**Background**

A regional plant-protection service sprays plots that are too small, wet or steep for tractors. It wants a folding electric hexacopter that sprays crops. Village crews carry it by pickup and repair it themselves. The service buys by tender, a season's fleet at a time.

**Goals**

- Carry 10 kg (10 L) of liquid and spray it out within 5 minutes.
- Wet a strip 5 m wide with the spray tips 1.5 m above the crop.
- Hover fully loaded for 0.18 h on one charge, on 3,950 W at 44.4 V.
- Lift at least 1.8 times the full weight, for gusts, and hold height with one rotor stopped.
- Fold and unfold by hand without tools, into 1.1 x 1.0 m of load bed and 0.6 m of height.
- Let a crew change a blade or a motor with hand tools.

**Constraints**

- At most 14 kg with batteries and an empty tank, and 25 kg at take-off, the limit of the pilots' licence.
- Batteries must suit the service's 12-cell, 44.4 V lithium chargers.
- It takes standard 110 degree flat-fan spray tips: 15 mm flange, 8 mm across flats, 0.6 L/min at 3 bar. The liquid circuit must stand 3.5 bar.
- It works at 0 to 45 °C in rain, dust and drifting farm chemicals, and is washed down daily.
- 1,200 are made a year. It is a middle-priced working tool: price counts, but so does a day lost in the season.
- The maker is a plastics and light-metal fittings shop. It can't cut carbon sheet, and its moulds for large hollow parts can't hold metal inserts.

## Design

**Lift, current and battery**

I start from hover, because it sets the propeller, the arms and the battery. At 25 kg each rotor carries 245/6 = 41 N. A 584 mm propeller sweeps 0.268 m², so ideal power is 6 x 41^1.5 / √(2 x 1.225 x 0.268) = 1.94 kW. At an assumed 55% overall efficiency that is 3.5 kW. A 500 mm propeller would need 4.1 kW and break the 3,950 W limit. With the shafts at radius 702, neighbours also stand 702 apart, which leaves 118 mm between the discs.

The energy is 3,950 x 0.18 = 711 Wh. Two 12-cell packs of 8 Ah hold 2 x 8 x 44.4 = 710 Wh. Hover draws 3,950/44.4 = 89 A. One large pack would put all of that through a plug rated at 70 A; two in parallel take 45 A each. At full thrust the motors draw 6 x 48 = 288 A, or 144 A a pack, against a 150 A peak rating. That is a thin margin, for seconds only, so the flight controller adds up the currents that the speed controllers report and caps the draw at 240 A, or 120 A a pack.

The motors drive the propellers directly, without a gearbox to seal. With 80% of the power reaching the shafts, each gives 527 W at about 4,100 rpm, or 1.2 N m, against 1.4 rated and 3 peak. Each bell runs on two sealed stainless 626 bearings.

**An arm that opens by hand**

Full thrust is 91 N a rotor. At the outer clamp's outer face, 565 mm inboard of the rotor, this bends the inner arm tube with 51 N m. A 38.1 x 1 aluminium tube sees 51,400/1,053 = 49 MPa there. Two clamp rings, 60 mm apart, pass the moment into two 1.9 mm aluminium plates, 45 mm apart. Carbon plates would be lighter, but the shop can't cut them. The outer arm is a bought 30 x 27 carbon tube.

For folding I compare down with sideways. The fold lies at radius 329, so pin to lamp nose is 373 + 49.5 = 422.5 mm, and the arms' axes lie 422 mm above the floor. A pin for folding down would lie under the tube, about 23 mm lower still, so the pods would strike the ground. So the pins stand upright and every arm turns 112 degrees the same way. Each pod comes to radius 432, and the plan is about 0.96 x 0.86 m. The folded shafts stand only 432 mm apart, so rigid 584 mm propellers could strike each other; the blades fold too.

The joint must carry thrust without play. Thrust less the pod's 7 N, at 342 mm from the split, gives 29 N m. A hook latch would take this at one edge and loosen as it wears. I use a ribbed sleeve with an M42 x 3 thread. It screws onto the root, its 15 degree cone wedges the outer arm's tip against the root's nose, and its tail fits the tip's barrel. Cone and tail, 26 mm apart, take 29/0.026 = 1.1 kN each, and the M5 hinge bolt is relieved. Six and a half turns free it. An O-ring brakes the sleeve. A forked clip on each root holds the neighbour's folded tube for transport.

The wires run through the bore in a sleeve. A coil in the inner tube gives about 60 mm of slack for the fold, and a nylon liner keeps the wires off the rivets' tails.

**Blades on pivots**

At 5,670 rpm a 40 g blade with its centre of mass at 117 mm pulls 0.040 x 0.117 x 594² = 1.65 kN. Its 6 mm shoulder screw is seated in the hub below and the strap above, so it works in double shear at 1,650/(2 x 28.3) = 29 MPa. Bending between the seats, 14 mm apart, governs: 825 x (7 - 2.5)/21.2 = 175 MPa, which its class 12.9 steel bears, as it yields at about 1,080 MPa. A bronze bush takes the bearing load. The blade's eye is 22 mm across and 10.2 thick. The mean stress beside the bush is 13.5 MPa; with the hole's stress raising and the lift's bending I estimate 48 MPa. In glass-filled nylon this would be a weak spot on a hot day. A thrown blade can maim, so the nylon is filled with carbon fibre instead, at a higher price. Such a blade weighs about 37 g and pulls a little less than the 40 g reckoned here. Whether its eye holds on a hot day is still unproven: it has to be spin-tested warm.

**Where ten litres and the packs hang**

The tank hangs between the legs from four brackets, and the packs lie in a recess in its top. Packs on the canopy would raise 4 kg above the arms and block the cover that comes off for service. The tank is rotationally moulded HDPE, 3 mm thick, which suits its hollows at 1,200 a year. As the mould can't hold inserts, it forms 40 blind pockets, and M4 inserts are melted in afterwards without piercing the wall. Mouldings this large scatter, so the battery tray, pump and camera bracket have slotted holes, and the hanging ledges have slots and rubber washers.

Three tips would pass 1.8 L/min and take 5.6 minutes. Four pass 2.4 and take 4.2. They hang on rods under the two side and two front pods. The pump is a bought sealed diaphragm unit of 5 L/min and 3.5 bar. Polyurethane hose of 8 mm runs up the front legs and along the arms. Each nozzle has a spring-loaded diaphragm against dripping.

**Keeping chemicals out**

Each pod is two 2 mm die-cast shells on a foam gasket, finned below because the speed controller is glued to the floor. The canopy overlaps the belly's tongue and sheds spray. A foam deck closes the top plate, and the avionics tray is its hatch: with the canopy off, four screws bare all eight plugs and both fuses of the power board. That board lies below the deck, in a belly open at the leg windows, where spray and wash water can reach it. Before release it needs a protective coating and sealed plugs; neither is drawn yet.

**Making, assembly and service**

Root clamps, pod shells, hubs and bells are aluminium die castings, mostly with 2 to 3 degrees of draft, and machined where something fits or runs. Fold fittings are moulded in glass-filled nylon and blades in carbon-filled; at six or twelve a machine, their moulds pay. Flat plates are laser-cut.

The power board goes on the bottom plate first, then the riveted inner arms are clamped there and the top plate closes the frame. Belly, legs and skids follow, then outer arms with motors and pods, the plumbed tank, nozzles, avionics, canopy and packs. Propellers go on last.

A blade comes off with two strap screws and two pivot screws. As each propeller is balanced as a set, the crew should change the set, which takes four more screws. A motor is changed with its upper pod shell, because its plug doesn't pass the roof's slot: six screws and one plug, besides moving the propeller across.

**Against the brief**

- 14 kg with batteries: missed. My estimate is 16.9 kg with all wires and hoses, still to be weighed. Aluminium plates, inner tubes and rods account for part of the excess. The machine must lose 3.4 kg, larger packs included. All its aluminium parts weigh only about 4 kg, so bought carbon parts and lighter castings aren't enough: tank, motors and battery cells must get lighter too; where has to be worked out.
- 25 kg at take-off: missed with 10 L, at about 26.9 kg. About 8.1 L keeps the limit. The saving above cures it for 10 L, but a tank filled to the brim would still make 14 + 11.9 = 25.9 kg, so each tank needs a 10 L mark, which the model still lacks. The tank is moulded in undyed HDPE, through which the level shows, and the line is to be hot-stamped on its nose where 10 kg of water stands in the levelled tank.
- 10 L: the estimated volume to the brim is 11.9 L; to be measured.
- Hover power: about 3.9 kW at 26.9 kg by the same working; to be tested, as it rests on the assumed 55% and has no margin. At 45% it would be 4.8 kW and miss.
- 0.18 h loaded: reached only with flat cells. Keeping a fifth in reserve leaves 8.6 minutes, so missed in practice. At 25 kg, 9 Ah packs must do it: 0.8 x 799/3,530 = 0.18 h, for 0.5 kg more; to be tested, as this too rests on the 55%. They have to wait for the saving above: fitted now, they would make 27.4 kg with 10 L, and hover would take about 4.05 kW, past the limit.
- Spraying time: 4.2 minutes if the pump keeps 3 bar at the tips, and 5 minutes at 2.1 bar; to be tested with the hoses' losses.
- 5 m strip: the fans' geometry gives 1.40 + 2 x 1.5 x tan 55° = 5.7 m; downwash has to be tested.
- Thrust: uncapped, 6 x 91 = 546 N against 264 N, 2.07 times. The 240 A cap leaves 2.07 x (240/288)^(2/3) = 1.83, for gusts of a few seconds, which is all that the pack plugs' peak rating allows. This is so near 1.8 that the thrust has to be measured.
- One rotor stopped: height is held, on thrust alone; with the opposite one idled, four lift 364 N against 264. Each motor then gives about 1.8 N m, over its rating, so the pilot must land at once. As each side's two turn alike, steering yaw tilts the machine; the flight controller is set to give up heading then, and whether it holds the machine level as it turns is to be tested.
- Folded size: met, 0.96 x 0.86 m and 0.52 m high, within 1.1 x 1.0 and 0.6. No tools: met; the sleeves turn by hand against about 2 N m of drag, and the clips let go at 60 N.
- Blade and motor change with hand tools: met, with 2, 2.5 and 3 mm hex keys.
- Chargers: met in voltage, with 12-cell packs of 44.4 V. Two charging leads, to join the AS150U plugs to the service's chargers, must come with each machine and have yet to be added to its parts. Both packs must be equally full before they are joined. A fuller pack could set the other on fire, so each has a protection board that cuts off charging only; it has to be tested on such a surge. Spray tips: met, with a cap made for the standard tip: 15.3 mm across at the 15 mm flange, and at least 8.1 wide at the 8 mm flats.
- Rain and daily washing: missed until the power board has its coating and sealed plugs; then to be tested.
- 3.5 bar, dust, chemicals and 45 °C: to be tested.
- Price: not costed; parts and moulds have to be priced at 1,200 a year before the tender.

The model that follows has neither the weight saving nor the 9 Ah packs yet. Both hold up its release, and so do the power board's protection and the blades' warm spin test.

design.py (build123d, millimetres) builds the pieces and their assembly, and ends with product, the parts list, where each made piece names the folder of its shop programs. Its other words: bodies: what moves as one, the first standing still; joins: how the copies of a body hold; joints: a tree, each at 0 in the pose drawn; stops: copies that meet at the end of a range; couples: gears, screws, belts and cables; cables: drawn only; order: each copy with the way it comes from, and how far; show: about six seconds of the product at work; slings: cloth or cord fast to two bodies; carries: the load of its use; yearly: how many are made in a year; spec: the ratings, loads, sizes and flows of such a product; drives: what moves each axis; tools: tool points with their payload; balances: it walks, flies, swims or balances. Part 1 of 5:

FILE: design.py
"""Folding hexacopter with a 10 L crop sprayer. The nose points to -y."""

import functools
import math

from build123d import *


# Layout
ROTOR_R = 702  # half the wheelbase
ARM_Z = 422  # arm axes and the shells' seam, over the floor
ARM_ANGLES = (0, 60, 120, 180, 240, 300)
SPRAY_ARMS = (1, 4, 5, 6)
MAST_ARM = 4
ROTOR_ANGLES = (156, 107, 99, 119, 101, 45)  # where the blades stand, from +x
DRAFT = 1  # mouldings
CAST_DRAFT, CORE_DRAFT = 2, 3  # die castings, outside and inside
SHUT_DRAFT = 3  # faces on which a mould's halves shut
ROOT_RADIUS = 1  # of mouldings, in valleys and at the feet of wells and ribs
GATE_SINK = 0.6  # a gate's flat lies so far under a face that fits or runs
M3_CLEAR, M4_CLEAR, PILOT = 3.4, 4.5, 2.3  # the last for 2.9 tapping screws
PINCH_HEAD, PINCH_BOSS = 3.5, 6  # a slit clamp's two ears, from the slit
SHEET, BEND_RADIUS = 1.52, 2
THREAD_SPARE = 0.8  # threads run so far past their engagement, so that the seal seats first
SPLIT = 0.3  # each half of a clamp stops so far short of the middle

# Canopy and belly; heights from the seam
SHELL_WALL = 2
SHELL_DRAFT = 1.5
SEAM = 0.05  # each rim stops so far short of the seam, for the paint
LAP, LAP_SKIN, LAP_PLAY = 2.5, 0.95, 0.1  # the belly's tongue stands so high inside the canopy's skin, which sheds spray over it
NOSE_Y, SIDE_FACE, ARM_FACE = -181, 155, 168  # from the centre to the nose, the side arms' faces and the other arms' faces
SHELL_HALF = [(0, NOSE_Y), *((x, -(ARM_FACE - x / 2) / 0.75**0.5) for x in (56, 113)), (138, -57), (SIDE_FACE, -36),
              (SIDE_FACE, 36), (138, 57), *((x, (ARM_FACE - x / 2) / 0.75**0.5) for x in (113, 50))]
SPINE_AXIS = (2, -262)  # y and z of the line that the spine is arched about
SPINE_SECTION = ((0, 345), (38, 341.5), (74, 335), (88, 329), (135, 318.5))  # x and radius: ridge, crown, edge, hollow, shoulder
DECK_DOME, STEP_DOME = (0, 12, 59, 520), (40, 0, 62, 470)  # x, y and z of the top, and radius
SPINE_TAIL, SPINE_PEAK, SHOULDER, SHOULDER_TIP = (47, 168, 37), (71, 2, 73), (117, -26, 59), (111, -130, 33)
STEP_EDGE = ((121, -22, 54), (115, 33, 55), (96, 57, 55), (68, 156, 35))
CREASE_SLOPE = 48
BELLY_KNEE, BELLY_DEPTH, BELLY_SCALE = 34, 58, 0.84
COLLAR_SEAT = 44
COLLAR_SECTION = ((19, -4), (24.3, -4), (24.3, -2.3), (22, -2.3), (22, -0.1), (27.5, -0.1), (27.5, 1.5), (26, 3.5), (23, 4.5), (19, 4.5))
SHELL_SCREW_Z = 7
SHELL_SCREWS = ((0, 0.64), (2, 0.5), (6, 0.5), (8, 0.5), (10, 0.5), (14, 0.5), (16, 0.36))  # side of the plan, and how far along it
CANOPY_HOLE, POST_HOLE = (2.4, 4), (1.7, 12)  # diameter and depth
POST_WIDTH, POST_DEPTH, POST_TOP = 4.4, 8, 11
BELLY_WELLS = ((-32, -112), (32, -112), (32, 112), (-32, 112))
WELL_D = 9
LEG_WINDOW = (89, 20.5, 27)  # inner x, half width, and depth of its top; the belly drains through these
LEAD_AT, GROMMET = (108, 8), (30, 24, 37, 2.2)  # hole, bore, flange, its thickness
GROMMET_WAYS = ((0, -5.4, 7), (0, 5.4, 7), (-7, 0, 3))  # pierced in its membrane: x, y, diameter
EAVE_RADIUS, BELLY_RADIUS = 3, 4  # the corners inside have one wall less
AERIAL_AT = (112, -28)
TAIL_LAMP = (24, 12, -11)  # width, height, z

# Plates and clamps inside the shells; heights from the arm axes
PLATE, PLATE_GAP, PLATE_INSET = 1.9, 45, 7
CLAMP_R, CLAMP_WIDTH, CLAMP_EAR = 102, 11, 9.5
CLAMP_RING_X, CLAMP_POST_X, CLAMP_BOLT_Y = 30, 19, 23.5  # from its middle
PLATE_WELL = 108  # the top plate's opening over the board
LEAD_WAYS, RIM_WINDOWS = (108, 40, 30), (143, 20, 56)  # fore and aft in both plates; over the slanting arms in the top one: radius, length, width
NOSE_WINDOW = (-150, 64, 16)  # in the top plate: y, length, width
BOTTOM_HALF = ((24, -139), (86, -103), (121, -90), (129, -58))  # the bottom plate ends just outside its screws; front quarter
BOARD_FLATS, BOARD, BOARD_POST = 100, 1.6, 15
BOARD_HOLES = [(48, a) for a in (30, 150, 210, 330)]  # radius and angle
LEAD_PADS = ((-9, -9), (-9, 9), (9, -9), (9, 9))  # pack 1 minus and plus, pack 2 plus and minus; the packs work side by side
LEAD_WINDOW = (64, 36)  # in the bottom plate
XT60_R, XT60_PIN = 27, 3.6  # from the centre to each arm socket, and half its pitch
AUX_R, XT30_PIN, FUSE_R = 33, 2.5, 18  # the pump's and the regulator's sockets and fuses
TRAY_SIZE, TRAY_POSTS, TRAY_POST = (124, 140), (46, 46), 2  # the tray is the well's hatch; its posts let it squeeze the gasket by a third
TRAY_WAY_X, TRAY_GROMMET = 44, (12, 9, 16, 1.6)  # for three arms' signal leads each: hole, bore, flange, its thickness
CONTROLLER, REGULATOR, RECEIVER = (44, 68, 18), (44, 26, 13), (44, 26, 12)
AVIONICS_Y, FOAM_PAD = 54, 2
SIGNAL_PLUG, SIGNAL_SOCKET, SIGNAL_PITCH = (7, 7.5, 4.3), 3, 10  # JST-GH; how deep it sits; in the cases' free sides
SUPPLY_PLUG, SUPPLY_Y, CAMERA_SUPPLY_PLUG = (9, 13, 6), 24, (8, 7.3, 5.7)  # CLIK-Mate 2.0, and where it stands on the flight controller; JST-XH
GASKET, GASKET_SQUEEZE = 3, 1.2
GASKET_WAYS = {"front": (0, -106, 6), "rear": (0, 104, 6)}  # one tight hole for each bundle of leads

# Arm; places along it are measured from the fold's bolt
FOLD_R, FOLD_Y, FOLD_ANGLE, FOLD_STOP = 329, 23, 112, 113  # clipped, and the knuckle's stop; 3 degrees on, the pod bears on the next root
INNER_D, INNER_WALL, INNER_START = 38.1, 1, 64
OUTER_D, OUTER_WALL = 30, 1.5  # standard 30 mm carbon tube
ROOT_START, ROOT_SEAT, ROOT_BLOCK, ROOT_END = -67, -13, 11, 31
ROOT_D, ROOT_SEAT_D, ROOT_BORE, ROOT_HALF = 44, 38.25, 32, 24
RIVETS_X, RIVET_D = (-50, -20), 3.2
LINER_D, LINER_WALL, LINER_RUN, LINER_SEAT, LINER_FUNNEL = 30.2, 0.8, (-65, -9), 6, 11  # it passes inside the rivets' tails and keeps the loom off them
LOOM_D, LOOM_COIL, LOOM_PITCH, LOOM_RUN = 10, 12, 72, (78, 258)  # an arm's three leads in their sleeve; radius, pitch and ends of the coil that is the fold's slack
LOOM_CUFF, LOOM_BUSH = (65, 14), 8  # what holds the sleeve: start and length of the cuff behind the plug; length of the bush in the outer tube's end
KNUCKLE_R, KNUCKLE_HALF, KNUCKLE_STOP, KNUCKLE_FILLET = 6.5, 9, 6.7, 4  # with the sleeve undone, the knuckle alone carries the outer arm
KNUCKLE_CORES, KNUCKLE_POCKET = ((3, (5.6, 16.8)), (2.4, (5.9, FOLD_Y))), (19.5, 20, 2)  # round in its head: diameter, place; along its arm: place, length, width
THREAD_D, THREAD_PITCH, THREAD_START = 42, 3, 13.6  # M42 x 3 on the root's nose
TIP_FLANGE_D, TIP_SHOULDER, TIP_D, TIP_END = 38.3, 38, 35, 68
TIP_CONE, LOCK_RING, LOCK_GROOVE = 15, (33, 1.5), (60.5, 62.5)  # the sleeve's seat: half angle; the O-ring that brakes the sleeve, and its groove
TIP_RIVET_X, TIP_RIVET_HEAD = 53, 5.6  # flush, under the sleeve
KEY_D, KEY_HOLE, POD_KEY_X = 4, 4.1, -56  # cast pegs in the root clamps and the pods enter the tubes, and set each rotor upright
TIP_SEAT, TIP_SEAT_D, KNUCKLE_ARM = 34, 30.15, (9.9, 17)
SLEEVE_START, SLEEVE_END, SLEEVE_RIBS, SLEEVE_TURNS = 12.5, 68, 30, 6.5
SLEEVE_OUTSIDE = ((24, SLEEVE_START), (23.4, 36), (22.7, 44), (22, 52), (21.8, 59), (20.6, 60), (20.4, SLEEVE_END))  # radius, place
SLEEVE_RIB = ((24.9, 1.3, SLEEVE_START), (24, 0.9, 42), (22.2, 0.7, 48))  # radius, half width, place
CLIP_AT, CLIP_SWING, CLIP_REACH, CLIP_THICK = (1, -32), 142, 57, 9
CLIP_HALF, CLIP_LUG_HALF, CLIP_STOP, CLIP_PIN, CLIP_THROAT = 21, 7, 5.2, 3, 29  # the tube snaps in with 40 N and out with 60
HOSE_CLIP_R, HOSE_D, HOSE_DROP = 525, 8, 21
TIE_R, HOSE_SAG = 203, {1: 50, 4: 64, 5: 44, 6: 72}  # under each fold
MAST_R, MAST_D, MAST_FOOT, MAST_TOP = 254, 7.938, 24, 82
ANTENNA = (62, 15)

# Pod and rotor; from the motor's axis, heights from the arm's axis
POD_R, POD_WALL, POD_TOP, POD_BOTTOM = 37, 2, 12, -15
POD_START, POD_TUBE_END, POD_NOSE = -82, -44, 48
POD_HALF, POD_NOSE_HALF, POD_BARREL = 24, 19.5, 35
POD_FIN, POD_FIN_PITCH, POD_CLAMP_FINS = -18, 6, [-59 + 4.5 * k for k in range(5)]
POD_CLAMP_SCREWS = [(x, y) for x in (-76, -66) for y in (-19.5, 19.5)]
POD_CASE_SCREWS, POD_COAT = [(14, -28), (14, 28)], 0.12  # and the room that their bosses leave for the coat
MOUNT_SCREWS, MOUNT_Z = (10, 19), -20
LENS_SIZE, LENS_X = (29, 11), (43, 49.5)  # width and height; from, to
LAMP_BOARD, LAMP_PADS = (28, 10), 4.5
ESC_SIZE = (54, 42, 13)
PHASE_SLOT, PHASE_PITCH, PHASE_D = (-25, 17, 6.5), 5, 4.2  # x, length, width; the three 12 AWG silicone wires in its grommet
PHASE_PLUG_AT, MR60 = (-18, -10), (30, 20, 8.3)  # on the controller
POD_GASKET, POD_GASKET_WIDTH, POD_DRAIN = 0.9, 4, (32, 0, 2.5)  # foam, squeezed by a third; the drain's x, y and diameter
BASE_D, BASE_SCREW_R, BASE_TOP = 32, 13, 31.5
BEARING = (6, 19, 6)  # 626
BEARING_Z = (12, 24)
STATOR_D, STATOR_Z, STATOR_SLOTS, MAGNETS = 62, (16, 31), 24, 28  # 6215 frame
BELL_D, YOKE_BORE, YOKE_Z, BELL_TOP, BELL_VANES = 70, 67, (13, 34), 39, 12
BELL_SPIGOT, BELL_BORE, BELL_STOCK = 66.97, 5.98, 0.4  # the ring's seat and the shaft's bore, turned in one chucking; what the casting leaves for the lathe
PUTTY, PUTTY_ANGLES = (1.2, 2, 12), (0, 120)  # a dab under the magnets and one over them: depth, height, degrees; the balancing machine says how much and where
SHAFT_D, JOURNAL_D, SHAFT_Z = 6.006, 5.992, (9.3, 57)  # 0.026 tight in the bell; g6 in the bearings, which slide on
PRELOAD_WASHER = (9.8, 6.2, 0.15, 1)  # outside, bore, strip, fitted height; 1.6 when free
GROOVE_D, GROOVE_WIDTH, GROOVE_Z = 5, 0.75, (10.75, BELL_TOP)  # DIN 6799 E-clips under the bearings and over the bell carry the thrust
BLADE_BUSH = (10, 6.03, 10)  # ISO 4379, pressed into the blade
PIVOT_D, PIVOT_SEAT, PIVOT_HEAD = 6, 2, (9, 2)  # the shoulder screw; how deep it stands in the hub; its head
HUB_SCREWS, HUB_FLOOR, HUB_TOP, HUB_PILOT = (5, 9.5), 43.5, 47, 6.03  # the last is reamed, and centres the hub on the shaft
POST_X, POST_D, PIVOT_X, STRAP_Z, STRAP_TOP = 10.5, 6.4, 26, 59, 63
WASHER, FRICTION_WASHER = (18, 6.2, 0.5), (12, 6.2, 0.2, 0.8)  # outside, bore, thickness; the wave washer's fitted height, 1.5 when free
# Reckoned at 40 g, 3 over its weight, a blade pulls 0.85 kN in hover and 1.65 kN at full speed, where the lift puts 1.1 N m through its bush: 48 MPa at the eye's hole, and 38 on the bush's edge; half of that in hover
ROOT_EYE, BLADE_FOLD = 22, 117
ROOT_TONGUE = ((11, 10.9), (34, 3.5))  # its place and half width where it begins to taper, and where it ends
ROOT_SLOTS, ROOT_SLOT, ROOT_SKIN = ((4.5, -5.8), (7.5, 0), (4.5, 5.8)), (28, 2), 3.6  # the root is cored from below: start and y; end and width; what stays over them
BLADE_ROWS = (  # radius, leading edge, trailing edge, pitch angle, thickness
    (28, 8, -8, 0, 7.4), (35, 10, -10.5, 3, 7.2), (42, 12, -16, 9, 6.5), (51, 14, -27, 14, 5.5), (64, 16, -34, 16, 4.6), (90, 17, -33, 15.5, 4.1), (130, 16, -27, 14, 3.7),
    (170, 14, -22, 12, 3.2), (210, 12, -17.5, 10, 2.7), (250, 10, -13.5, 8.5, 2.2), (278, 8.5, -11, 7.5, 1.8), (287, 7, -9, 7, 1.6), (292, 3, -4, 7, 1.3))
BLADE_EDGE = 0.9  # the trailing edge

# Landing gear
LEG_D, LEG_WALL, LEG_Y, LEG_SPLAY = 18, 1, 65, 20  # standard 18 mm carbon tube
SKID_X, SKID_Z, SKID_HALF = 252, 19, 252
FOAM_D, FOAM_START = 38, 83
LEGS = ((-1, -LEG_Y), (-1, LEG_Y), (1, -LEG_Y), (1, LEG_Y))  # side, y
SOCKET_LENGTH, SOCKET_FLANGE, SOCKET_SCREWS = 42, 6, ((-18, 0), (2, -16), (2, 16))  # screws
SOCKET_SEAT, SOCKET_SLIT = 18.1, (2, -17)  # the slit's width and its upper end
LEG_BOLT_Z, LEG_BOLT_BOSS = -30, (-15.5, 13, 9.4)  # it pins the leg and draws the slit shut; its boss's ends and width
LEG_FOOT, LEG_HEAD = 20, 9  # from the skid's axis, and from the plate, to the tube's ends
TEE_D, TEE_HALF, TEE_TOP, TEE_EAR = 24, 17, 46, 8
TEE_SCREWS = ((39.5, -15), (39.5, 15), (14.5, 0))
BRACKET_Z, BRACKET_LENGTH, BRACKET_SCREWS, BRACKET_EAR = 226, 30, (8, 12), 6.5
HOLDER_Z, HOLDER_PLUGS, HOLDER_OUT, HOLDER_HALF, HOLDER_MOUTH, BULLET_D = 305, 11.5, 17.5, 12, 10.3, 11  # for AS150 bullet plugs
LEG_TIES = (252, 342)

# Tank; heights from the floor
TANK_WALL = 3
TANK_RADIUS = 9
TANK_TOP, DECK_Z, KEEL_Z, SUMP_Z = 282, 250, 120, 93
TANK_HEART = (0, 0, 200)
HULL_FACETS = (  # three corners of each face on the +x side
    ((127, 0, TANK_TOP), (155, 0, 205), (155, 50, 205)),  # flank
    ((157, 0, 188), (84, 0, 140), (84, 50, 140)),  # bilge
    ((59, 171, 172), (53, 158, 252), (155, 108, 196)),  # rear quarter
    ((59, 171, 172), (155, 108, 196), (62, 132, 132)),  # under it
    ((88, -151, TANK_TOP), (127, -119, TANK_TOP), (100, -190, 243)),  # shoulder
    ((157, -119, 200), (73, -219, 248), (76, -192, 176)),  # cheek
)
STERN_TOP, STERN_KNEE, STERN_FOOT = (158, 252), (172, 170), (133, KEEL_Z)  # y, z
KEEL_SLOPE, SUMP_BACK, BOW_FOOT, CHIN = 28, -62, (-140, SUMP_Z), (-205, 166)  # the keel begins to fall, the sump's flat begins; y, z
KEEL_HALF, SUMP_HALF = 58, 31
NOSE_CENTRE, NOSE_RADIUS, NOSE_LIP = -216, 67, (-281, 232)
FILLER_AT, FILLER_TILT, FILLER_HOLE = (0, -220, 269), 8, 86
OUTLET_Y, OUTLET_HOLE = -96, 25
LEDGE_X, LEDGE_Y, LEDGE_Z = 171, (-94, 90), (185, 207)
TANK_BOLT_X, LEDGE_SLOT, LEDGE_PLAY = 162, 12, 3.5  # round 8 mm sleeves the slots leave 2 along and 3.5 across, for the moulding's 1%
TANK_WASHER, TANK_CUSHION = (20, 5.3, 1.5), (20, 8, 3)  # the rubber takes up the ledge's scatter
TANK_SLEEVE = LEDGE_Z[1] - LEDGE_Z[0] + TANK_CUSHION[2] - 0.5
BAY_HALF, BAY_FRONT, BAY_REAR = 84, -110, 113  # the batteries' recess, at its floor
RAIL_NOTCH = (33, 272)  # half length, z
PUMP_TUNNEL = (22, 146)  # half width, z
PANEL_DEPTH = 2.5
INSERT_D, INSERT_DEPTH, INSERT_HEAD = 7, 9, 1
INSERT_LENGTH = INSERT_DEPTH - 1
INSERT_SLOT, SLOT_WASHER = (7, 5), (12, 4.3, 1)  # tray, pump foot and guard leave each screw 1.5 along and 0.5 across, for the moulding's scatter; ISO 7093 M4
DECK_BOSS = (20, 2)  # they lift the tray off the deck, for the straps
BILGE_INSERTS, STERN_INSERTS = ((-26, 168), (26, 168), (-26, 148), (26, 148)), ((38, 165, 2), (38, 141, 0))  # mounts for accessories: y, z; x, z, how far sunk
BOW_INSERT = (45, 152)  # x, z
RAIL_INSERTS, DECK_INSERTS, NOSE_INSERT = (110, 66), ((42, 125), (62, 125)), (52, 70)  # x, y; the last from the filler
STERN_PAD = (69, 224, 40)  # half width, z and slope of its shoulders

# On the tank
NECK_THREAD, NECK_PITCH, NECK_RUN, NECK_TOP, NECK_FLANGE = 108, 3, (14, 25), 27, (118, 3)  # thread
CAP_D, CAP_Z, CAP_TURNS, CAP_LOBES, SEAL = 112.6, (5, 31), 3.75, 12, 2
TETHER_PIN, TETHER_WIDTH, TETHER = (-66, 7), 13, 2  # y and z of its screw
VENT_D, VENT_STEM, VENT_SPIGOT = 26, 6, 7  # the spigot under the roof
SPIGOT_THREAD, SPIGOT_PITCH, SPIGOT_RUN, SPIGOT_END, SPIGOT_FLANGE = 32, 2, (-5.5, -12.5), -17, (40, 2.5)  # thread
G14, G14_PITCH = 13.16, 1.337  # G1/4
PACK, PACK_Y, PACK_GAP = (76, 205, 62), 2, 2.4
TRAY_HALF, TRAY_Y, TRAY_TAB = PACK[0] + PACK_GAP / 2, (-102, 110), (22, 140)
TRAY_SCREWS, TRAY_PAD = ((-60, -85), (60, -85), (-60, 92), (60, 92)), 5
STRAP_Y, STRAP_WIDTH, STRAP_THICK, STRAP_LAP = (-58, 66), 25, 1.2, 110  # each runs under the tray and round both packs
REAR_PLATE, REAR_EARS, REAR_SCREWS, REAR_STAND, REAR_Z = (96, 80), (33, 41), (39, 18), 11, 215
PUMP_Z, PUMP_Y, PUMP_D, PUMP_PORT = 91, (8, 131), 52, (26, 42, 99)  # port: x, y, z
PUMP_SCREWS, PUMP_FOOT = ((-40, 80), (40, 80), (-40, 116), (40, 116)), 3
GUARD_HALF, GUARD_Y, GUARD_LENGTH, GUARD_Z = 51, 98, 50, 58
CAMERA_AT, CAMERA_SIZE, CAMERA_LAMPS = (-236, 136), (106, 40, 26), 32  # y, z of its middle
CAMERA_SCREWS, CAMERA_FOOT, CAMERA_SPARE_HOLES = ((-8, 27.5), (8, 27.5)), 3, ((-20, 29), (20, 29), (-20, 7), (20, 7))  # its foot's screws stand over the case
CAMERA_BRACKET_WIDTH, CAMERA_KNEE, CAMERA_BOLTS = 88, (-215, 104), 30
CAMERA_SLOT = 6  # under each screw's head, across the bracket, for the tank's scatter

# Drop rods and nozzles
MOUNT_FLANGE, MOUNT_D, MOUNT_LENGTH, MOUNT_SCREW_Z = (52, 4), 21.6, 60, -17
ROD_D, ROD_WALL, ROD_TOP = 15.875, 1.5, -24
ROD_INLET = (10.5, -91)  # the hose's hole: diameter, height from the arm's axis
NOZZLE_Z = -214  # the anti-drip valve's axis, from the arm's axis
NOZZLE_COLLAR, NOZZLE_SEAT, NOZZLE_SCREW, STEM_D, STEM_END = (21, 35), 16, (14.5, 30), 16, -22.5
BARB_BOSS, BARB_THREAD = 22, 10  # M5 hose barb
BRANCH_THREAD, BRANCH_PITCH, BRANCH_RUN, BRANCH_END = 24, 1.5, (13, 20.5), 22
KNOB_D, KNOB_RIBS, KNOB_LENGTH, KNOB_NOSE = 29, 6, 17, (17, 30)
DIAPHRAGM, VALVE_SPRING = (21, 1), (8, 0.8, 26)  # diameter, thickness; outside, wire, free length
NOZZLE_TURNS = {1: 0, 4: 0, 5: -45, 6: 45}  # from its arm: the side fans lie square across the flight, the front ones 15 degrees off, clear of each other
LUG, LUG_CREST, LUG_RAMP, DETENT = (11.4, 7, 2.5), 4.6, 14, 0.2  # the quarter-turn cap's lugs: reach, width, height; flat top; slope
CAP_NOTCH, CAP_STOP, CAP_ENTRY = -17, 23, 25  # degrees from a seated lug to the detent and to the wall that stops it; half of each entry
TIP_SEAL, TIP_SQUEEZE = (15.8, 8, 3), 0.4  # 0.4 larger than its pocket, so that it keeps the tip in the cap
NOZZLE_CAP_D, NOZZLE_CAP_TOP, CAP_WING, WING_SHOULDER, CAP_MOUTH = 27, -17.5, 17.5, 4, 18.6
TIP_FLANGE, TIP_NOSE, TIP_FLATS = (15, 1.5), (11, 14), 8  # standard flat fan tip; its slit runs along its flats

# Bought units
TEE_FITTING, UNION, FITTING_D, HOSE_SEAT = 22, 17, 14, 13  # from the middle to each mouth; body; how far a hose goes in
ELBOW_AXIS, ELBOW_REACH = 15.5, 23.5
DROP_HOSE_D, DROP_SLOPE, UNION_RUN = 6, 45, 52
MAIN_TEE_AT, Y_PIECE_AT, Y_PIECE_TILT = (0, -58, 83), (74, 97), 22  # the Y pieces' x and z
XT30, XT60, AS150, BALANCE_PLUG = (22, 10.2, 5.2), (31, 15.6, 8), (-19, 38), (12, 20, 8)
AS150U = (54, 30, 15)
PACK_LEAD_BEND = 32  # radius of the middle of a pack's pair of leads, behind its plug
PUMP_PLUG, CAMERA_PLUG = (15, 52), (10, 40)  # sealed in-line pairs under the tank: diameter, length
AERIAL_TIP = (93, -24, -116)  # from its foot, on the +x side


# ---------------------------------------------------------------- features


def sin(angle):
    return math.sin(math.radians(angle))


def cos(angle):
    return math.cos(math.radians(angle))


def tan(angle):
    return math.tan(math.radians(angle))


def mirrored(half):
    """The whole outline from its half on the +x side."""
    return [*half, *((-x, y) for x, y in reversed(half) if x)]


def inset(outline, by):
    """An anticlockwise outline with every side moved inward."""
    corners = []
    for before, corner, after in zip(outline[-1:] + outline[:-1], outline, outline[1:] + outline[:1]):
        a, b = (Vector(corner) - Vector(before)).normalized(), (Vector(after) - Vector(corner)).normalized()
        shift = Vector(-a.Y - b.Y, a.X + b.X) * (by / (1 + a.dot(b)))
        corners.append((corner[0] + shift.X, corner[1] + shift.Y))
    return corners


def stack(*levels):
    """A solid with flat sides through (outline, z) levels."""
    rings = [[(x, y, z) for x, y in outline] for outline, z in levels]
    sides = [[a[k - 1], a[k], b[k], b[k - 1]] for a, b in zip(rings, rings[1:]) for k in range(len(a))]
    return Solid(Shell([Face(Wire.make_polygon(corners)) for corners in (rings[0], rings[-1], *sides)])).fix()


def prism(outline, z0, z1, draft=0):
    """An anticlockwise outline drawn from z0 to z1, narrowing by the draft."""
    return stack((outline, z0), (inset(outline, abs(z1 - z0) * tan(draft)), z1))


def block(x0, x1, y0, y1, z0, z1, draft=0):
    return prism([(x0, y0), (x1, y0), (x1, y1), (x0, y1)], z0, z1, draft)


def rod(d, start, end, draft=0):
    """A round bar or bore of diameter d at its start, narrowing by the draft."""
    way = Vector(end) - Vector(start)
    plane = Plane(start, z_dir=way)
    return Solid.make_cone(d / 2, d / 2 - way.length * tan(draft), way.length, plane) if draft else Solid.make_cylinder(d / 2, way.length, plane)


def peg(d, z0, z1, draft=0, at=(0, 0)):
    return rod(d, (*at, z0), (*at, z1), draft)


def turned(profile, axis=Axis.Z):
    """A profile of (radius, place along the axis), revolved about Z or X."""
    points = [(r, 0, h) if axis == Axis.Z else (h, 0, r) for r, h in profile]
    return Solid.revolve(Face(Wire.make_polygon(points)), 360, axis)


def raised(sketch, z0, z1, draft=0):
    """A sketch drawn from z0 to z1, narrowing by the draft."""
    face = sketch.face() if (sketch.face().normal_at().Z > 0) == (z1 > z0) else -sketch.face()
    face, way = face.moved(Location((0, 0, z0))), (0, 0, z1 - z0)
    return Solid.extrude_taper(face, way, draft) if draft else Solid.extrude(face, way)


def stadium(length, width, turn=0):
    with BuildSketch() as sketch:
        SlotOverall(length, width, rotation=turn)
    return sketch.sketch


def pad(length, width, radius):
    with BuildSketch() as sketch:
        RectangleRounded(length, width, radius)
    return sketch.sketch


def insert_slots(spots):
    """A slot at each of a group of the tank's inserts. They point at the group's middle, toward which the moulding shrinks."""
    x0, y0 = (sum(values) / len(spots) for values in zip(*spots))
    with BuildSketch() as sketch:
        for x, y in spots:
            with Locations((x, y)):
                SlotOverall(*INSERT_SLOT, rotation=math.degrees(math.atan2(y - y0, x - x0)))
    return sketch.sketch


def corners(x, y):
    return [(-x, -y), (x, -y), (x, y), (-x, y)]


def polar(radius, angle):
    return radius * cos(angle), radius * sin(angle)


def facet(a, b, c, inside=(0, 0, 0)):
    """The plane through three corners, facing away from a point inside."""
    normal = (Vector(b) - Vector(a)).cross(Vector(c) - Vector(a))
    return Plane(a, z_dir=normal if normal.dot(Vector(a) - Vector(inside)) > 0 else -normal)


def bevel(a, b, slope):
    """The plane that falls at a slope to the right of the edge from a to b."""
    along = Vector(b) - Vector(a)
    out = Vector(along.Y, -along.X).normalized()
    return facet(a, b, Vector(a) + out * cos(slope) - Vector(0, 0, sin(slope)), Vector(a) - Vector(0, 0, 1))


def at(place, way=(0, 0, 1), x=None):
    """The place of a piece whose z points that way."""
    return Plane(place, x_dir=x, z_dir=way).location


def hole(place, along, d, depth, **more):
    """A drilled hole; more: tap and tap_depth, pitch, ream, countersink."""
    return {"at": tuple(place), "along": tuple(along), "d": d, "depth": depth, **more}


def tapped(place, along, size, depth, through=False):
    pitch = {3: 0.5, 4: 0.7, 5: 0.8}[size]
    return hole(place, along, round(size - pitch, 1), depth + (5 if through else 4) * pitch + 1, tap=size, tap_depth=depth + 2.5 * pitch * through)


def drilled(holes):
    """What the drills take out; a thread stands at its major diameter."""
    cuts = []
    for h in holes:
        r, depth = h.get("ream", h["d"]) / 2, h["depth"]
        profile = [(0, -1), (r, -1), (r, depth - 0.6 * r), (0, depth)]
        if "tap" in h:
            profile[1:2] = [(h["tap"] / 2, -1), (h["tap"] / 2, h["tap_depth"]), (r, h["tap_depth"])]
        if "countersink" in h:
            profile[1:2] = [(h["countersink"] / 2, -1), (h["countersink"] / 2, 0), (r, h["countersink"] / 2 - r)]
        cuts.append(turned(profile).moved(at(h["at"], h["along"])))
    return cuts


def half_barrel(d, length, draft):
    """The upper half of a barrel along X, with drafted ends."""
    return rod(d, (-length / 2, 0, 0), (length / 2, 0, 0)) & block(-length / 2, length / 2, -d, d, SPLIT, d, draft)


def ears(spots, d, height, draft):
    """Screw bosses on a half clamp, each with its web to the barrel."""
    return [s for x, y in spots for s in (peg(d, SPLIT, height, draft, (x, y)), block(x - d / 4, x + d / 4, *sorted((y / 3, y)), SPLIT, height - 1, draft))]


def both_ways(sketch, half, draft=DRAFT):
    """A sketch drawn to each side of the parting."""
    return raised(sketch, 0, half, draft) + raised(sketch, 0, -half, draft)


def waisted(d, half, draft=0.5, at=(0, 0)):
    """A bore that both halves of a mould form, narrowest at the parting."""
    wide = d / 2 + half * tan(draft)
    return turned([(0, -half), (wide, -half), (d / 2, 0), (wide, half), (0, half)]).moved(Location((*at, 0)))


def folded(path, width):
    """Bent sheet whose middle follows a path of (x, z), as wide as that along Y."""
    points, radius = [Vector(x, 0, z) for x, z in path], BEND_RADIUS + SHEET / 2
    middle, start, strips = [], points[0], []
    for before, corner, after in zip(points, points[1:], points[2:]):
        a, b = (before - corner).normalized(), (after - corner).normalized()
        setback = radius / tan(a.get_angle(b) / 2)
        middle += [Edge.make_line(start, corner + a * setback), Edge.make_tangent_arc(corner + a * setback, -a, corner + b * setback)]
        start = corner + b * setback
    for edge in [*middle, Edge.make_line(start, points[-1])]:
        sides = [[edge @ t + (edge % t).cross(Vector(0, way * SHEET / 2, 0)) for t in (0, 0.5, 1)] for way in (1, -1)]
        faces = [Edge.make_line(s[0], s[2]) if edge.geom_type == GeomType.LINE else Edge.make_three_point_arc(*s) for s in sides]
        outline = Wire([faces[0], Edge.make_line(sides[0][2], sides[1][2]), faces[1], Edge.make_line(sides[1][0], sides[0][0])])
        strips.append(Solid.extrude(Face(outline).moved(Location((0, -width / 2, 0))), (0, width, 0)))
    return strips[0].fuse(*strips[1:]).clean()


def leg_plane(path, k):
    """The middle of one flat of a bent sheet: x runs along the path, y across it."""
    a, b = (Vector(x, 0, z) for x, z in path[k:k + 2])
    return Plane((a + b) / 2, x_dir=b - a, z_dir=(b - a).cross(Vector(0, 1, 0)))


# ---------------------------------------------------------------- shells

SHELL_PLAN = mirrored(SHELL_HALF)


def arm_face(angle):
    return SIDE_FACE if angle % 180 == 0 else ARM_FACE


def shell_screw_planes():
    """At each canopy screw, the outer wall: z points outward."""
    planes = []
    for side, along in SHELL_SCREWS:
        a, b = Vector(SHELL_PLAN[side]), Vector(SHELL_PLAN[(side + 1) % len(SHELL_PLAN)])
        out = Vector((b - a).Y, -(b - a).X).normalized()
        planes.append(Plane(a + (b - a) * along + Vector(0, 0, SHELL_SCREW_Z), x_dir=b - a, z_dir=out))
    return planes


def collar_seats(reach=8):
    return [rod(COLLAR_SEAT, polar(arm_face(a) - 8, a), polar(arm_face(a) + reach, a)) for a in ARM_ANGLES]


def dome(x, y, top, radius, wall):
    ball = Solid.make_sphere(radius - wall).rotate(Axis.X, 90).rotate(Axis.Y, 90).moved(Location((x, y, top - radius)))
    return ball & block(0, 170, -190, 180, -20, 100)


def wedge_beyond(*planes):
    with BuildPart() as wedge:
        Box(500, 500, 300)
        for plane in planes:
            split(bisect_by=plane, keep=Keep.TOP)
    return wedge.part


@functools.cache
def canopy_body(wall=0):
    """The solid under the canopy's skin, or under a face so far inside it: a deck, a step and the arched spine."""
    def crease(a, b):
        return bevel(a, b, CREASE_SLOPE).offset(-wall)

    y, z = SPINE_AXIS
    section = [(x, z + r - wall) for x, r in SPINE_SECTION]
    with BuildPart() as spine:
        with BuildSketch(Plane.XZ.offset(-y)):
            with BuildLine():
                ThreePointArc(*section[:3])
                Polyline(*section[2:], (section[-1][0], z + 200), (0, z + 200), section[0])
            make_face()
        revolve(axis=Axis((0, y, z), (1, 0, 0)), revolution_arc=180)
    with BuildPart() as upper:
        add(spine.part.rotate(Axis((0, y, z), (1, 0, 0)), -90))
        split(bisect_by=Plane.XY.offset(-10))
        add(wedge_beyond(crease(SPINE_PEAK, SPINE_TAIL), crease(SHOULDER, SPINE_PEAK)), mode=Mode.SUBTRACT)
        split(bisect_by=crease(SHOULDER_TIP, SHOULDER), keep=Keep.BOTTOM)
    with BuildPart() as step:
        add(dome(*STEP_DOME, wall))
        add(wedge_beyond(crease(*STEP_EDGE[1:3]), crease(*STEP_EDGE[2:])), mode=Mode.SUBTRACT)
        split(bisect_by=crease(*STEP_EDGE[:2]), keep=Keep.BOTTOM)
        split(bisect_by=Plane((0, STEP_EDGE[0][1], 0), z_dir=(0, 1, 0)))
    with BuildPart() as body:
        add(step.part)
        add(upper.part)
        if not wall:
            fillet(body.edges(Select.NEW).filter_by(lambda e: e.center().Y > -20 and e.center().Z > 30 and e.is_interior), ROOT_RADIUS)  # the valley behind the shoulder
        add(dome(*DECK_DOME, wall))
        mirror(about=Plane.YZ)
        low = -2 if wall else SEAM
        add(prism(inset(SHELL_PLAN, wall + low * tan(SHELL_DRAFT)), low, 90, SHELL_DRAFT), mode=Mode.INTERSECT)
    return body.part


def shell_holes(d, depth):
    return [hole(p.origin, -p.z_dir, d, depth) for p in shell_screw_planes()]


def canopy_rebate():
    return prism(inset(SHELL_PLAN, LAP_SKIN), 0, LAP + 0.3, SHELL_DRAFT)


def canopy_room():
    with BuildPart() as room:
        add(canopy_body(SHELL_WALL))
        fillet(room.edges().filter_by(lambda e: e.center().Z > 0 and not e.is_interior), EAVE_RADIUS - SHELL_WALL)
    return room.part


def canopy_moulding():
    with BuildPart() as canopy:
        add(canopy_body())
        walls = canopy.faces().filter_by(GeomType.PLANE).filter_by(lambda f: 0 < f.normal_at().Z < 2 * sin(SHELL_DRAFT))
        fillet(walls.edges().filter_by(lambda e: e.center().Z > 2 * SEAM), EAVE_RADIUS)
        add(canopy_room(), mode=Mode.SUBTRACT)
        add([canopy_rebate(), *collar_seats()], mode=Mode.SUBTRACT)
    return canopy.part


def make_canopy():
    with BuildPart() as canopy:
        add(canopy_moulding())
        add(drilled(shell_holes(*CANOPY_HOLE)), mode=Mode.SUBTRACT)
    return canopy.part


@functools.cache
def belly_body(wall=0):
    knee = inset(SHELL_PLAN, wall + BELLY_KNEE * tan(SHELL_DRAFT))
    floor = [(x * BELLY_SCALE, y * BELLY_SCALE) for x, y in knee]
    high = LAP + 1 if wall else -SEAM
    return stack((inset(SHELL_PLAN, wall - high * tan(SHELL_DRAFT)), high), (knee, wall / 2 - BELLY_KNEE), (floor, wall - BELLY_DEPTH))


@functools.cache
def belly_room():
    with BuildPart() as room:
        add(belly_body(SHELL_WALL))
        fillet(room.edges().filter_by(lambda e: e.center().Z < 0), BELLY_RADIUS - SHELL_WALL)
    return room.part


def leg_windows():
    x, half, top = LEG_WINDOW
    return [block(*sorted((side * x, side * 170)), y - half, y + half, -BELLY_DEPTH - 1, -top, DRAFT) for side in (-1, 1) for y in (-LEG_Y, LEG_Y)]


def screw_wells(wall=0):
    """The wells of the belly's screws, or the face so far inside their walls."""
    return [peg(WELL_D + 2 * wall, -BELLY_DEPTH - 1, wall - PLATE_GAP / 2 - PLATE - SHELL_WALL, DRAFT, spot) for spot in BELLY_WELLS]


def tail_window(reach=4):
    width, height, z = TAIL_LAMP
    return raised(stadium(width, height), -SHELL_WALL - POST_DEPTH - 1, reach).moved(at((0, SHELL_HALF[-1][1], z), (0, 1, 0), (1, 0, 0)))

def belly_moulding():
    plate_z, tongue = -PLATE_GAP / 2 - PLATE, prism(inset(SHELL_PLAN, LAP_SKIN + LAP_PLAY), -SEAM, LAP, SHELL_DRAFT)
    with BuildPart() as posts:
        for plane in shell_screw_planes():
            foot = Plane((plane.origin.X, plane.origin.Y, 0), x_dir=plane.z_dir).location
            add(block(-SHELL_WALL - POST_DEPTH, -1, -POST_WIDTH / 2 - 0.3, POST_WIDTH / 2 + 0.3, -BELLY_DEPTH, POST_TOP, 0.5).moved(foot))
    with BuildPart() as belly:
        add(belly_body())
        fillet(belly.edges().filter_by(lambda e: e.center().Z < -2 * SEAM), BELLY_RADIUS)
        add(tongue)
        add(belly_room(), mode=Mode.SUBTRACT)
        add(posts.part & (belly_body(1) & block(-200, 200, -200, 200, -70, -SEAM)))
        add(posts.part & (tongue + prism(inset(SHELL_PLAN, SHELL_WALL + 0.1), -SEAM, 20, SHELL_DRAFT)))
        add([peg(WELL_D + 2 * SHELL_WALL, 1 - BELLY_DEPTH, plate_z, DRAFT, spot) for spot in BELLY_WELLS])
        fillet(belly.edges(Select.NEW).filter_by(GeomType.CIRCLE), ROOT_RADIUS)
        add([*leg_windows(), *screw_wells(), *collar_seats(), tail_window()], mode=Mode.SUBTRACT)
        add([peg(M3_CLEAR, plate_z - 4, plate_z, at=spot) for spot in BELLY_WELLS], mode=Mode.SUBTRACT)
        with BuildSketch(Plane.XY.offset(-BELLY_DEPTH)):
            with Locations(LEAD_AT, (-LEAD_AT[0], LEAD_AT[1])):
                Circle(GROMMET[0] / 2)
            with Locations(AERIAL_AT, (-AERIAL_AT[0], AERIAL_AT[1])):
                Circle(3.25)
        extrude(amount=SHELL_WALL + 0.5, mode=Mode.SUBTRACT)
    return belly.part


def make_belly():
    with BuildPart() as belly:
        add(belly_moulding())
        add(drilled(shell_holes(*POST_HOLE)), mode=Mode.SUBTRACT)
    return belly.part


def make_collar():
    with BuildPart() as collar:
        add(turned(COLLAR_SECTION))
    return collar.part


# ---------------------------------------------------------------- centre frame

TRAY_Z = PLATE_GAP / 2 + PLATE + TRAY_POST
BOARD_Z = BOARD_POST - PLATE_GAP / 2


def turn_by(point, angle):
    x, y = point
    return x * cos(angle) - y * sin(angle), x * sin(angle) + y * cos(angle)


def clamp_posts():
    return [turn_by((CLAMP_R + x, y), a) for a in ARM_ANGLES for x, y in corners(CLAMP_POST_X, CLAMP_BOLT_Y)]


def socket_bolts():
    return [(side * (leg_x(SOCKET_Z) + x), y0 + y) for side, y0 in LEGS for x, y in SOCKET_SCREWS]


def plate_sketch(outline):
    """What both centre plates share."""
    radius, length, width = LEAD_WAYS
    with BuildSketch() as plate:
        Polygon(*outline, align=None)
        fillet(plate.vertices(), 6)
        with Locations(*socket_bolts(), *clamp_posts()):
            Circle(M3_CLEAR / 2, mode=Mode.SUBTRACT)
        with Locations(*((p.origin - p.z_dir * PLATE_INSET).project_to_plane(Plane.XY) for p in shell_screw_planes())):
            Circle(5, mode=Mode.SUBTRACT)  # round the belly's posts
        with PolarLocations(radius, 2, 90):
            SlotOverall(length, width, mode=Mode.SUBTRACT)
        with PolarLocations(CLAMP_R, len(ARM_ANGLES)):
            RectangleRounded(38, 34, 8, mode=Mode.SUBTRACT)
    return plate.sketch


def make_top_plate():
    (radius, *rim), (y, *nose) = RIM_WINDOWS, NOSE_WINDOW
    with BuildPart() as plate:
        with BuildSketch():
            add(plate_sketch(inset(SHELL_PLAN, PLATE_INSET)))
            Circle(PLATE_WELL / 2, mode=Mode.SUBTRACT)
            with Locations(*(Rot(0, 0, a) * Pos(radius, 0) for a in ARM_ANGLES if a % 180)):
                RectangleRounded(*rim, 8, mode=Mode.SUBTRACT)
            with Locations((0, y)):
                SlotOverall(*nose, mode=Mode.SUBTRACT)
            with Locations(*tray_posts()):
                Circle(2.1, mode=Mode.SUBTRACT)  # M3 self-clinching nuts
        extrude(amount=PLATE)
    return plate.part


def make_bottom_plate():
    with BuildPart() as plate:
        with BuildSketch():
            add(plate_sketch(mirrored([*BOTTOM_HALF, *((x, -y) for x, y in reversed(BOTTOM_HALF))])))
            with Locations(*(polar(*spot) for spot in BOARD_HOLES)):
                Circle(M3_CLEAR / 2, mode=Mode.SUBTRACT)
            with Locations(*BELLY_WELLS):
                Circle(2.1, mode=Mode.SUBTRACT)  # M3 self-clinching nuts
            RectangleRounded(*LEAD_WINDOW, 8, mode=Mode.SUBTRACT)
        extrude(amount=PLATE)
    return plate.part


def tray_posts():
    return corners(*TRAY_POSTS)


def make_avionics_tray():
    """It is also the hatch over the power board: with four screws out it lifts off the gasket on its leads' slack, and bares all eight plugs and both fuses."""
    with BuildPart() as tray:
        with BuildSketch():
            RectangleRounded(*TRAY_SIZE, 12)
            with Locations(*tray_posts()):
                Circle(M3_CLEAR / 2, mode=Mode.SUBTRACT)
            with GridLocations(2 * TRAY_WAY_X, 0, 2, 1):
                Circle(TRAY_GROMMET[0] / 2, mode=Mode.SUBTRACT)
        extrude(amount=SHEET)
    return tray.part


def make_gasket():
    """Closed-cell foam on the top plate, open over the well: it shuts the plate's windows and seals on the canopy's wall and under the tray, so that the avionics lie dry."""
    edge = SHELL_WALL + (PLATE_GAP / 2 + PLATE) * tan(SHELL_DRAFT) - GASKET_SQUEEZE
    with BuildPart() as gasket:
        with BuildSketch():
            Polygon(*inset(SHELL_PLAN, edge), align=None)
            Circle(PLATE_WELL / 2, mode=Mode.SUBTRACT)
            with Locations(*socket_bolts(), *clamp_posts(), *tray_posts()):
                Circle(3, mode=Mode.SUBTRACT)
            for x, y, d in GASKET_WAYS.values():
                with Locations((x, y)):
                    Circle(d / 2, mode=Mode.SUBTRACT)
        extrude(amount=GASKET)
    return gasket.part


CLAMP_BOLTS = [(x, -CLAMP_BOLT_Y) for x in (-CLAMP_RING_X, CLAMP_RING_X)]  # the other half's bolts thread into the opposite ears


def tube_key(d, x):
    return peg(KEY_D, d / 2 + 0.5, d / 2 - 2, CORE_DRAFT, (x, 0))


def clamp_casting():
    """Two half rings on two rails, which lead the arm's bending into the plates as push and pull."""
    top = PLATE_GAP / 2
    with BuildPart() as clamp:
        with GridLocations(2 * CLAMP_RING_X, 0, 2, 1):
            add(half_barrel(INNER_D + 5, CLAMP_WIDTH, CAST_DRAFT))
        add([peg(8, SPLIT, CLAMP_EAR, CAST_DRAFT, spot) for spot in corners(CLAMP_RING_X, CLAMP_BOLT_Y)])
        add([peg(7.6, SPLIT, top, CAST_DRAFT, spot) for spot in corners(CLAMP_POST_X, CLAMP_BOLT_Y)])
        for y in (-CLAMP_BOLT_Y, CLAMP_BOLT_Y):
            add([block(-x, x, y - 1.6, y + 1.6, SPLIT, z, CAST_DRAFT) for x, z in ((CLAMP_RING_X, CLAMP_EAR), (CLAMP_POST_X, top))])
        add(block(-3.2, 3.2, -CLAMP_BOLT_Y - 4, -CLAMP_BOLT_Y, SPLIT, SPLIT + 1.6))  # the gate's land
        add([rod(INNER_D, (-40, 0, 0), (40, 0, 0)), *(peg(4, SPLIT, CLAMP_EAR, CAST_DRAFT, spot) for spot in CLAMP_BOLTS)], mode=Mode.SUBTRACT)
        add(tube_key(INNER_D, -CLAMP_RING_X))
    return clamp.part


def clamp_holes():
    return [*(tapped((x, -y, SPLIT), (0, 0, 1), 3, CLAMP_EAR - SPLIT, True) for x, y in CLAMP_BOLTS),
            *(tapped((*spot, PLATE_GAP / 2), (0, 0, -1), 3, 7.5) for spot in corners(CLAMP_POST_X, CLAMP_BOLT_Y))]


def make_root_clamp():
    with BuildPart() as clamp:
        add(clamp_casting())
        add(drilled(clamp_holes()), mode=Mode.SUBTRACT)
    return clamp.part


def make_power_board():
    with BuildPart() as board:
        with BuildSketch():
            RegularPolygon(BOARD_FLATS / 2, 6, major_radius=False, rotation=30)
            with Locations(*(polar(*spot) for spot in BOARD_HOLES)):
                Circle(1.6, mode=Mode.SUBTRACT)
            with Locations(*LEAD_PADS):
                Circle(2.2, mode=Mode.SUBTRACT)
            with Locations(*(turn_by((XT60_R + 1, y), a) for a in ARM_ANGLES for y in (-XT60_PIN, XT60_PIN))):
                Circle(1.35, mode=Mode.SUBTRACT)
            with Locations(*(turn_by((AUX_R + 1, y), a) for a in (90, 270) for y in (-XT30_PIN, XT30_PIN))):
                Circle(0.95, mode=Mode.SUBTRACT)
        extrude(amount=BOARD)
    return board.part


# ---------------------------------------------------------------- arms


def rivet_holes(start, depth):
    return [hole((x, *polar(start, a)), (0, *polar(-1, a)), RIVET_D + 0.1, depth) for x in RIVETS_X for a in (0, 90, 180, 270)]


def inner_tube_holes():
    keys = [hole((CLAMP_R - CLAMP_RING_X - FOLD_R, 0, way * INNER_D / 2), (0, 0, -way), KEY_HOLE, 4) for way in (1, -1)]
    return rivet_holes(INNER_D / 2, 4) + keys


def tip_rivet_holes(d, **more):
    return [hole((TIP_RIVET_X, way * d / 2, 0), (0, -way, 0), RIVET_D + 0.1, 5, **more) for way in (1, -1)]


def make_outer_tube():
    """Bought cut to length and drilled in one jig, for the tip's rivets and the pod's peg."""
    with BuildPart() as tube:
        with BuildSketch(Plane.YZ.offset(TIP_SEAT)):
            Circle(OUTER_D / 2)
            Circle(OUTER_D / 2 - OUTER_WALL, mode=Mode.SUBTRACT)
        extrude(amount=ROTOR_R + POD_TUBE_END - FOLD_R - TIP_SEAT)
        add(drilled([*tip_rivet_holes(OUTER_D), hole((ROTOR_R + POD_KEY_X - FOLD_R, 0, OUTER_D / 2), (0, 0, -1), KEY_HOLE, 4)]), mode=Mode.SUBTRACT)
    return tube.part


def make_inner_tube():
    with BuildPart() as tube:
        with BuildSketch(Plane.YZ.offset(INNER_START - FOLD_R)):
            Circle(INNER_D / 2)
            Circle(INNER_D / 2 - INNER_WALL, mode=Mode.SUBTRACT)
        extrude(amount=FOLD_R + ROOT_SEAT - INNER_START)
        add(drilled(inner_tube_holes()), mode=Mode.SUBTRACT)
    return tube.part


LINER_RIM = INNER_D / 2 - INNER_WALL - 0.1


def liner_body(wall=0):
    """The solid under the liner's skin, or under a face so far inside it. A flat on its funnel keeps the gate off the tube."""
    (start, end), r, rim = LINER_RUN, LINER_D / 2 - wall, LINER_RIM - wall
    with BuildPart() as body:
        add(turned([(0, start), (rim, start), (rim - 0.05, start + LINER_SEAT), (r, start + LINER_FUNNEL), (r - 0.4, end), (0, end)]))
        split(bisect_by=Plane((rim - GATE_SINK, 0, start), z_dir=(cos(DRAFT), 0, sin(DRAFT))), keep=Keep.BOTTOM)
    return body.part


def make_rivet_liner():
    """Pushed up the riveted tube to a gauge, along z; its funnel is bonded in the bore and leads the loom in."""
    with BuildPart() as liner:
        add(liner_body())
        add(liner_body(LINER_WALL), mode=Mode.SUBTRACT)
    return liner.part


def make_loom_bush():
    """Its rim is tight in the outer tube's end and its hub on the loom, with which it comes out; it also keeps the tube's water from the pod."""
    r, grip = OUTER_D / 2 - OUTER_WALL + 0.2, LOOM_D / 2 - 0.3
    with BuildPart() as bush:
        add(turned([(grip, 0), (r, 0), (r, LOOM_BUSH - 1), (r - 0.6, LOOM_BUSH), (r - 1.5, LOOM_BUSH), (r - 1.7, 1.5), (grip + 1.7, 1.5), (grip + 1.5, LOOM_BUSH), (grip, LOOM_BUSH)]))
    return bush.part


def lug_sketch():
    """The clip's lug: its flanks stop the clip, parked and swung out."""
    x, y = CLIP_AT
    far = Vector(x, y) + Vector(*polar(CLIP_STOP, 180 + CLIP_SWING))
    flank = Vector(*polar(1, 270 + CLIP_SWING))
    top = far + flank * ((-26 - far.Y) / flank.Y)
    with BuildSketch() as lug:
        with BuildLine():
            Polyline(far, (min(top.X, ROOT_BLOCK - 1), top.Y - max(top.X - ROOT_BLOCK + 1, 0) * flank.Y / flank.X), (ROOT_BLOCK - 1, -22), (x - CLIP_STOP, -22), (x - CLIP_STOP, y))
            ThreePointArc((x - CLIP_STOP, y), (x, y - CLIP_STOP + 0.15), far)
        make_face()
    return lug.sketch


def root_bores():
    """What the two slides form: the tube's seat with its stock, and the nose's bore with the knuckle's slot."""
    seat = rod(ROOT_SEAT_D - 0.2, (ROOT_START - 1, 0, 0), (ROOT_SEAT, 0, 0), 0.5)
    nose = rod(ROOT_BORE + 0.8, (ROOT_END + 1, 0, 0), (ROOT_SEAT, 0, 0), 0.6)
    slot = prism([(10, -KNUCKLE_HALF - 0.5), (40, -KNUCKLE_HALF - 0.5), (40, KNUCKLE_HALF + 0.5), (10, KNUCKLE_HALF + 0.5)], ROOT_END + 1, -KNUCKLE_STOP, 0.6)
    return seat, nose + slot.moved(Plane.YZ.location)


def root_moulding():
    with BuildPart() as root:
        add(turned([(0, ROOT_START), (ROOT_D / 2 + 1, ROOT_START), (ROOT_D / 2 + 1, ROOT_START + 5), (ROOT_D / 2, ROOT_START + 6), (ROOT_D / 2, ROOT_SEAT + 3),
                    (20.5, ROOT_SEAT + 5),
                    (20.5, ROOT_BLOCK - 1), (THREAD_D / 2, ROOT_BLOCK - 1), (THREAD_D / 2, ROOT_END - 1.8), (TIP_FLANGE_D / 2, ROOT_END), (0, ROOT_END)], Axis.X))
        with BuildSketch(mode=Mode.PRIVATE) as plan:
            Polygon((2, -27), (ROOT_BLOCK, -27), (ROOT_BLOCK, 31), (-13, 31), (-13, 14), (2, -4), align=None)
            fillet(plan.vertices().filter_by(lambda v: v.Y > 30), 4)
        with BuildPart(mode=Mode.ADD):
            add(both_ways(plan.sketch, ROOT_HALF))
            for way in (1, -1):
                for pocket in ([(4.8, -24), (8, -24), (8, -3), (4.8, -3)], [(4.5, -1), (8, -1), (8, 15), (3.6, 15), (3.6, 18.6), (-4, 18.6), (-4, 15), (-6, 15), (-8, 13.5)],
                               [(-10, 17), (-5.6, 17), (-5.6, 28), (-10, 28)], [(5.2, 17), (8, 17), (8, 28), (5.2, 28)]):
                    add(prism(pocket, way * ROOT_HALF, way * (KNUCKLE_HALF + 3), DRAFT), mode=Mode.SUBTRACT)
                add(block(-11.3, -8.4, 19, 27, way * ROOT_HALF, way * 1.5, DRAFT), mode=Mode.SUBTRACT)
        add(both_ways(lug_sketch(), CLIP_LUG_HALF))
        add([block(x0, x1, *ys, way * ROOT_HALF, way * 1.5, DRAFT) for x0, x1, *ys in ((4.6, 8.2, -25, -19.3), (-1.5, 1.4, -26, -21)) for way in (1, -1)], mode=Mode.SUBTRACT)
        add([prism([(-1.5, -28), (3.5, -28), (6, -24.5), (-1.5, -24.5)], way * ROOT_HALF, way, DRAFT) for way in (1, -1)], mode=Mode.SUBTRACT)
        with Locations((sum(RIVETS_X) / 2, 0)):
            add([raised(stadium(15, 11), way * 19.5, way * (ROOT_D / 2 + 1.5), 10) for way in (1, -1)])
        add(root_bores(), mode=Mode.SUBTRACT)
        add([waisted(4.6, ROOT_HALF, at=(0, FOLD_Y)), waisted(CLIP_PIN - 0.3, CLIP_LUG_HALF, at=CLIP_AT)], mode=Mode.SUBTRACT)
    return root.part


def root_holes():
    return [*rivet_holes(ROOT_D / 2, 6), hole((0, FOLD_Y, ROOT_HALF), (0, 0, -1), 5.1, 2 * ROOT_HALF + 3),
            hole((*CLIP_AT, CLIP_LUG_HALF), (0, 0, -1), CLIP_PIN, 2 * CLIP_LUG_HALF + 2)]


def make_fold_root():
    with BuildPart() as root:
        add(root_moulding())
        add(rod(ROOT_SEAT_D, (ROOT_START, 0, 0), (ROOT_SEAT, 0, 0)), mode=Mode.SUBTRACT)
        add(drilled(root_holes()), mode=Mode.SUBTRACT)
    return root.part


def tip_bore():
    return rod(TIP_SEAT_D - 0.3, (TIP_END + 1, 0, 0), (TIP_SEAT, 0, 0), 0.5) + rod(19, (TIP_SEAT, 0, 0), (ROOT_END - 1, 0, 0), 1)


def on_cone(r):
    """A radius on the seat that tip and sleeve share, with its place."""
    return r, TIP_SHOULDER + (TIP_FLANGE_D / 2 - r) / tan(TIP_CONE)


def tip_moulding():
    pin, normal, (near, far) = Vector(0, FOLD_Y), 180 - FOLD_STOP, KNUCKLE_ARM
    heel = pin + Vector(*polar(KNUCKLE_STOP, normal)) + Vector(*polar(7, normal - 90))
    crook, (pocket_x, *pocket) = Vector(ROOT_BLOCK - 0.6, far), KNUCKLE_POCKET
    groove = [(TIP_D / 2, LOCK_GROOVE[0]), *((LOCK_RING[0] / 2, x) for x in LOCK_GROOVE), (TIP_D / 2, LOCK_GROOVE[1])]
    with BuildPart() as tip:
        with BuildSketch(mode=Mode.PRIVATE) as knuckle:
            with BuildLine():
                Polyline(pin + Vector(*polar(KNUCKLE_R, 225)), (ROOT_BLOCK - 2, near + 0.3), (TIP_SEAT - 1, near), (TIP_SEAT - 1, far), crook, heel,
                         pin + Vector(*polar(KNUCKLE_STOP, normal)) + Vector(*polar(2, normal - 90)), pin + Vector(*polar(KNUCKLE_R, normal + 15)))
                ThreePointArc(pin + Vector(*polar(KNUCKLE_R, normal + 15)), (-KNUCKLE_R, FOLD_Y), pin + Vector(*polar(KNUCKLE_R, 225)))
            make_face()
            fillet(knuckle.vertices().sort_by_distance(crook)[0], KNUCKLE_FILLET)
        add(both_ways(knuckle.sketch, KNUCKLE_HALF))
        add([block(-KNUCKLE_R - 1, GATE_SINK - KNUCKLE_R, FOLD_Y - 5, FOLD_Y + 5, 0, way * KNUCKLE_HALF, -DRAFT) for way in (1, -1)], mode=Mode.SUBTRACT)  # the gate's flat
        add(turned([(0, ROOT_END), (TIP_FLANGE_D / 2, ROOT_END), on_cone(TIP_FLANGE_D / 2), on_cone(TIP_D / 2), *groove, (TIP_D / 2, TIP_END - 0.6),
                    (TIP_D / 2 - 0.6, TIP_END), (0, TIP_END)], Axis.X))
        add([tip_bore(), waisted(4.8, KNUCKLE_HALF, at=(0, FOLD_Y))], mode=Mode.SUBTRACT)
        add([peg(d, way * KNUCKLE_HALF, way, DRAFT, spot) for d, spot in KNUCKLE_CORES for way in (1, -1)], mode=Mode.SUBTRACT)
        slot = stadium(*pocket)
        with Locations((pocket_x, (near + far) / 2)):
            add([raised(slot, way * KNUCKLE_HALF, way, DRAFT) for way in (1, -1)], mode=Mode.SUBTRACT)
    return tip.part


def tip_holes():
    return [hole((0, FOLD_Y, KNUCKLE_HALF), (0, 0, -1), 5.1, 2 * KNUCKLE_HALF + 3), *tip_rivet_holes(TIP_D - 0.6, countersink=TIP_RIVET_HEAD)]


def make_fold_tip():
    with BuildPart() as tip:
        add(tip_moulding())
        add([rod(TIP_SEAT_D, (TIP_SEAT, 0, 0), (TIP_END, 0, 0)), *drilled(tip_holes())], mode=Mode.SUBTRACT)
    return tip.part


SLEEVE_THREAD = (SLEEVE_START + 2, ROOT_END + 2)


def sleeve_room():
    """A union nut that splints the joint: its thread runs on the root's nose, its cone wedges the tip against that nose, and its tail fits the tip's barrel.
    Cone and tail, 26 apart, take the arm's bending as 1.1 kN each at full thrust; the O-ring's drag, about 2 N m, is ten times what the thread can undo."""
    r, minor, (start, _) = THREAD_D / 2, THREAD_D / 2 - 0.54 * THREAD_PITCH, SLEEVE_THREAD
    return turned([(0, SLEEVE_START), (r + 0.7, SLEEVE_START), (r + 0.2, start), (minor + 0.22, start), on_cone(minor), on_cone(TIP_D / 2 + 0.33),
                   (TIP_D / 2 + 0.1, SLEEVE_END), (0, SLEEVE_END)])
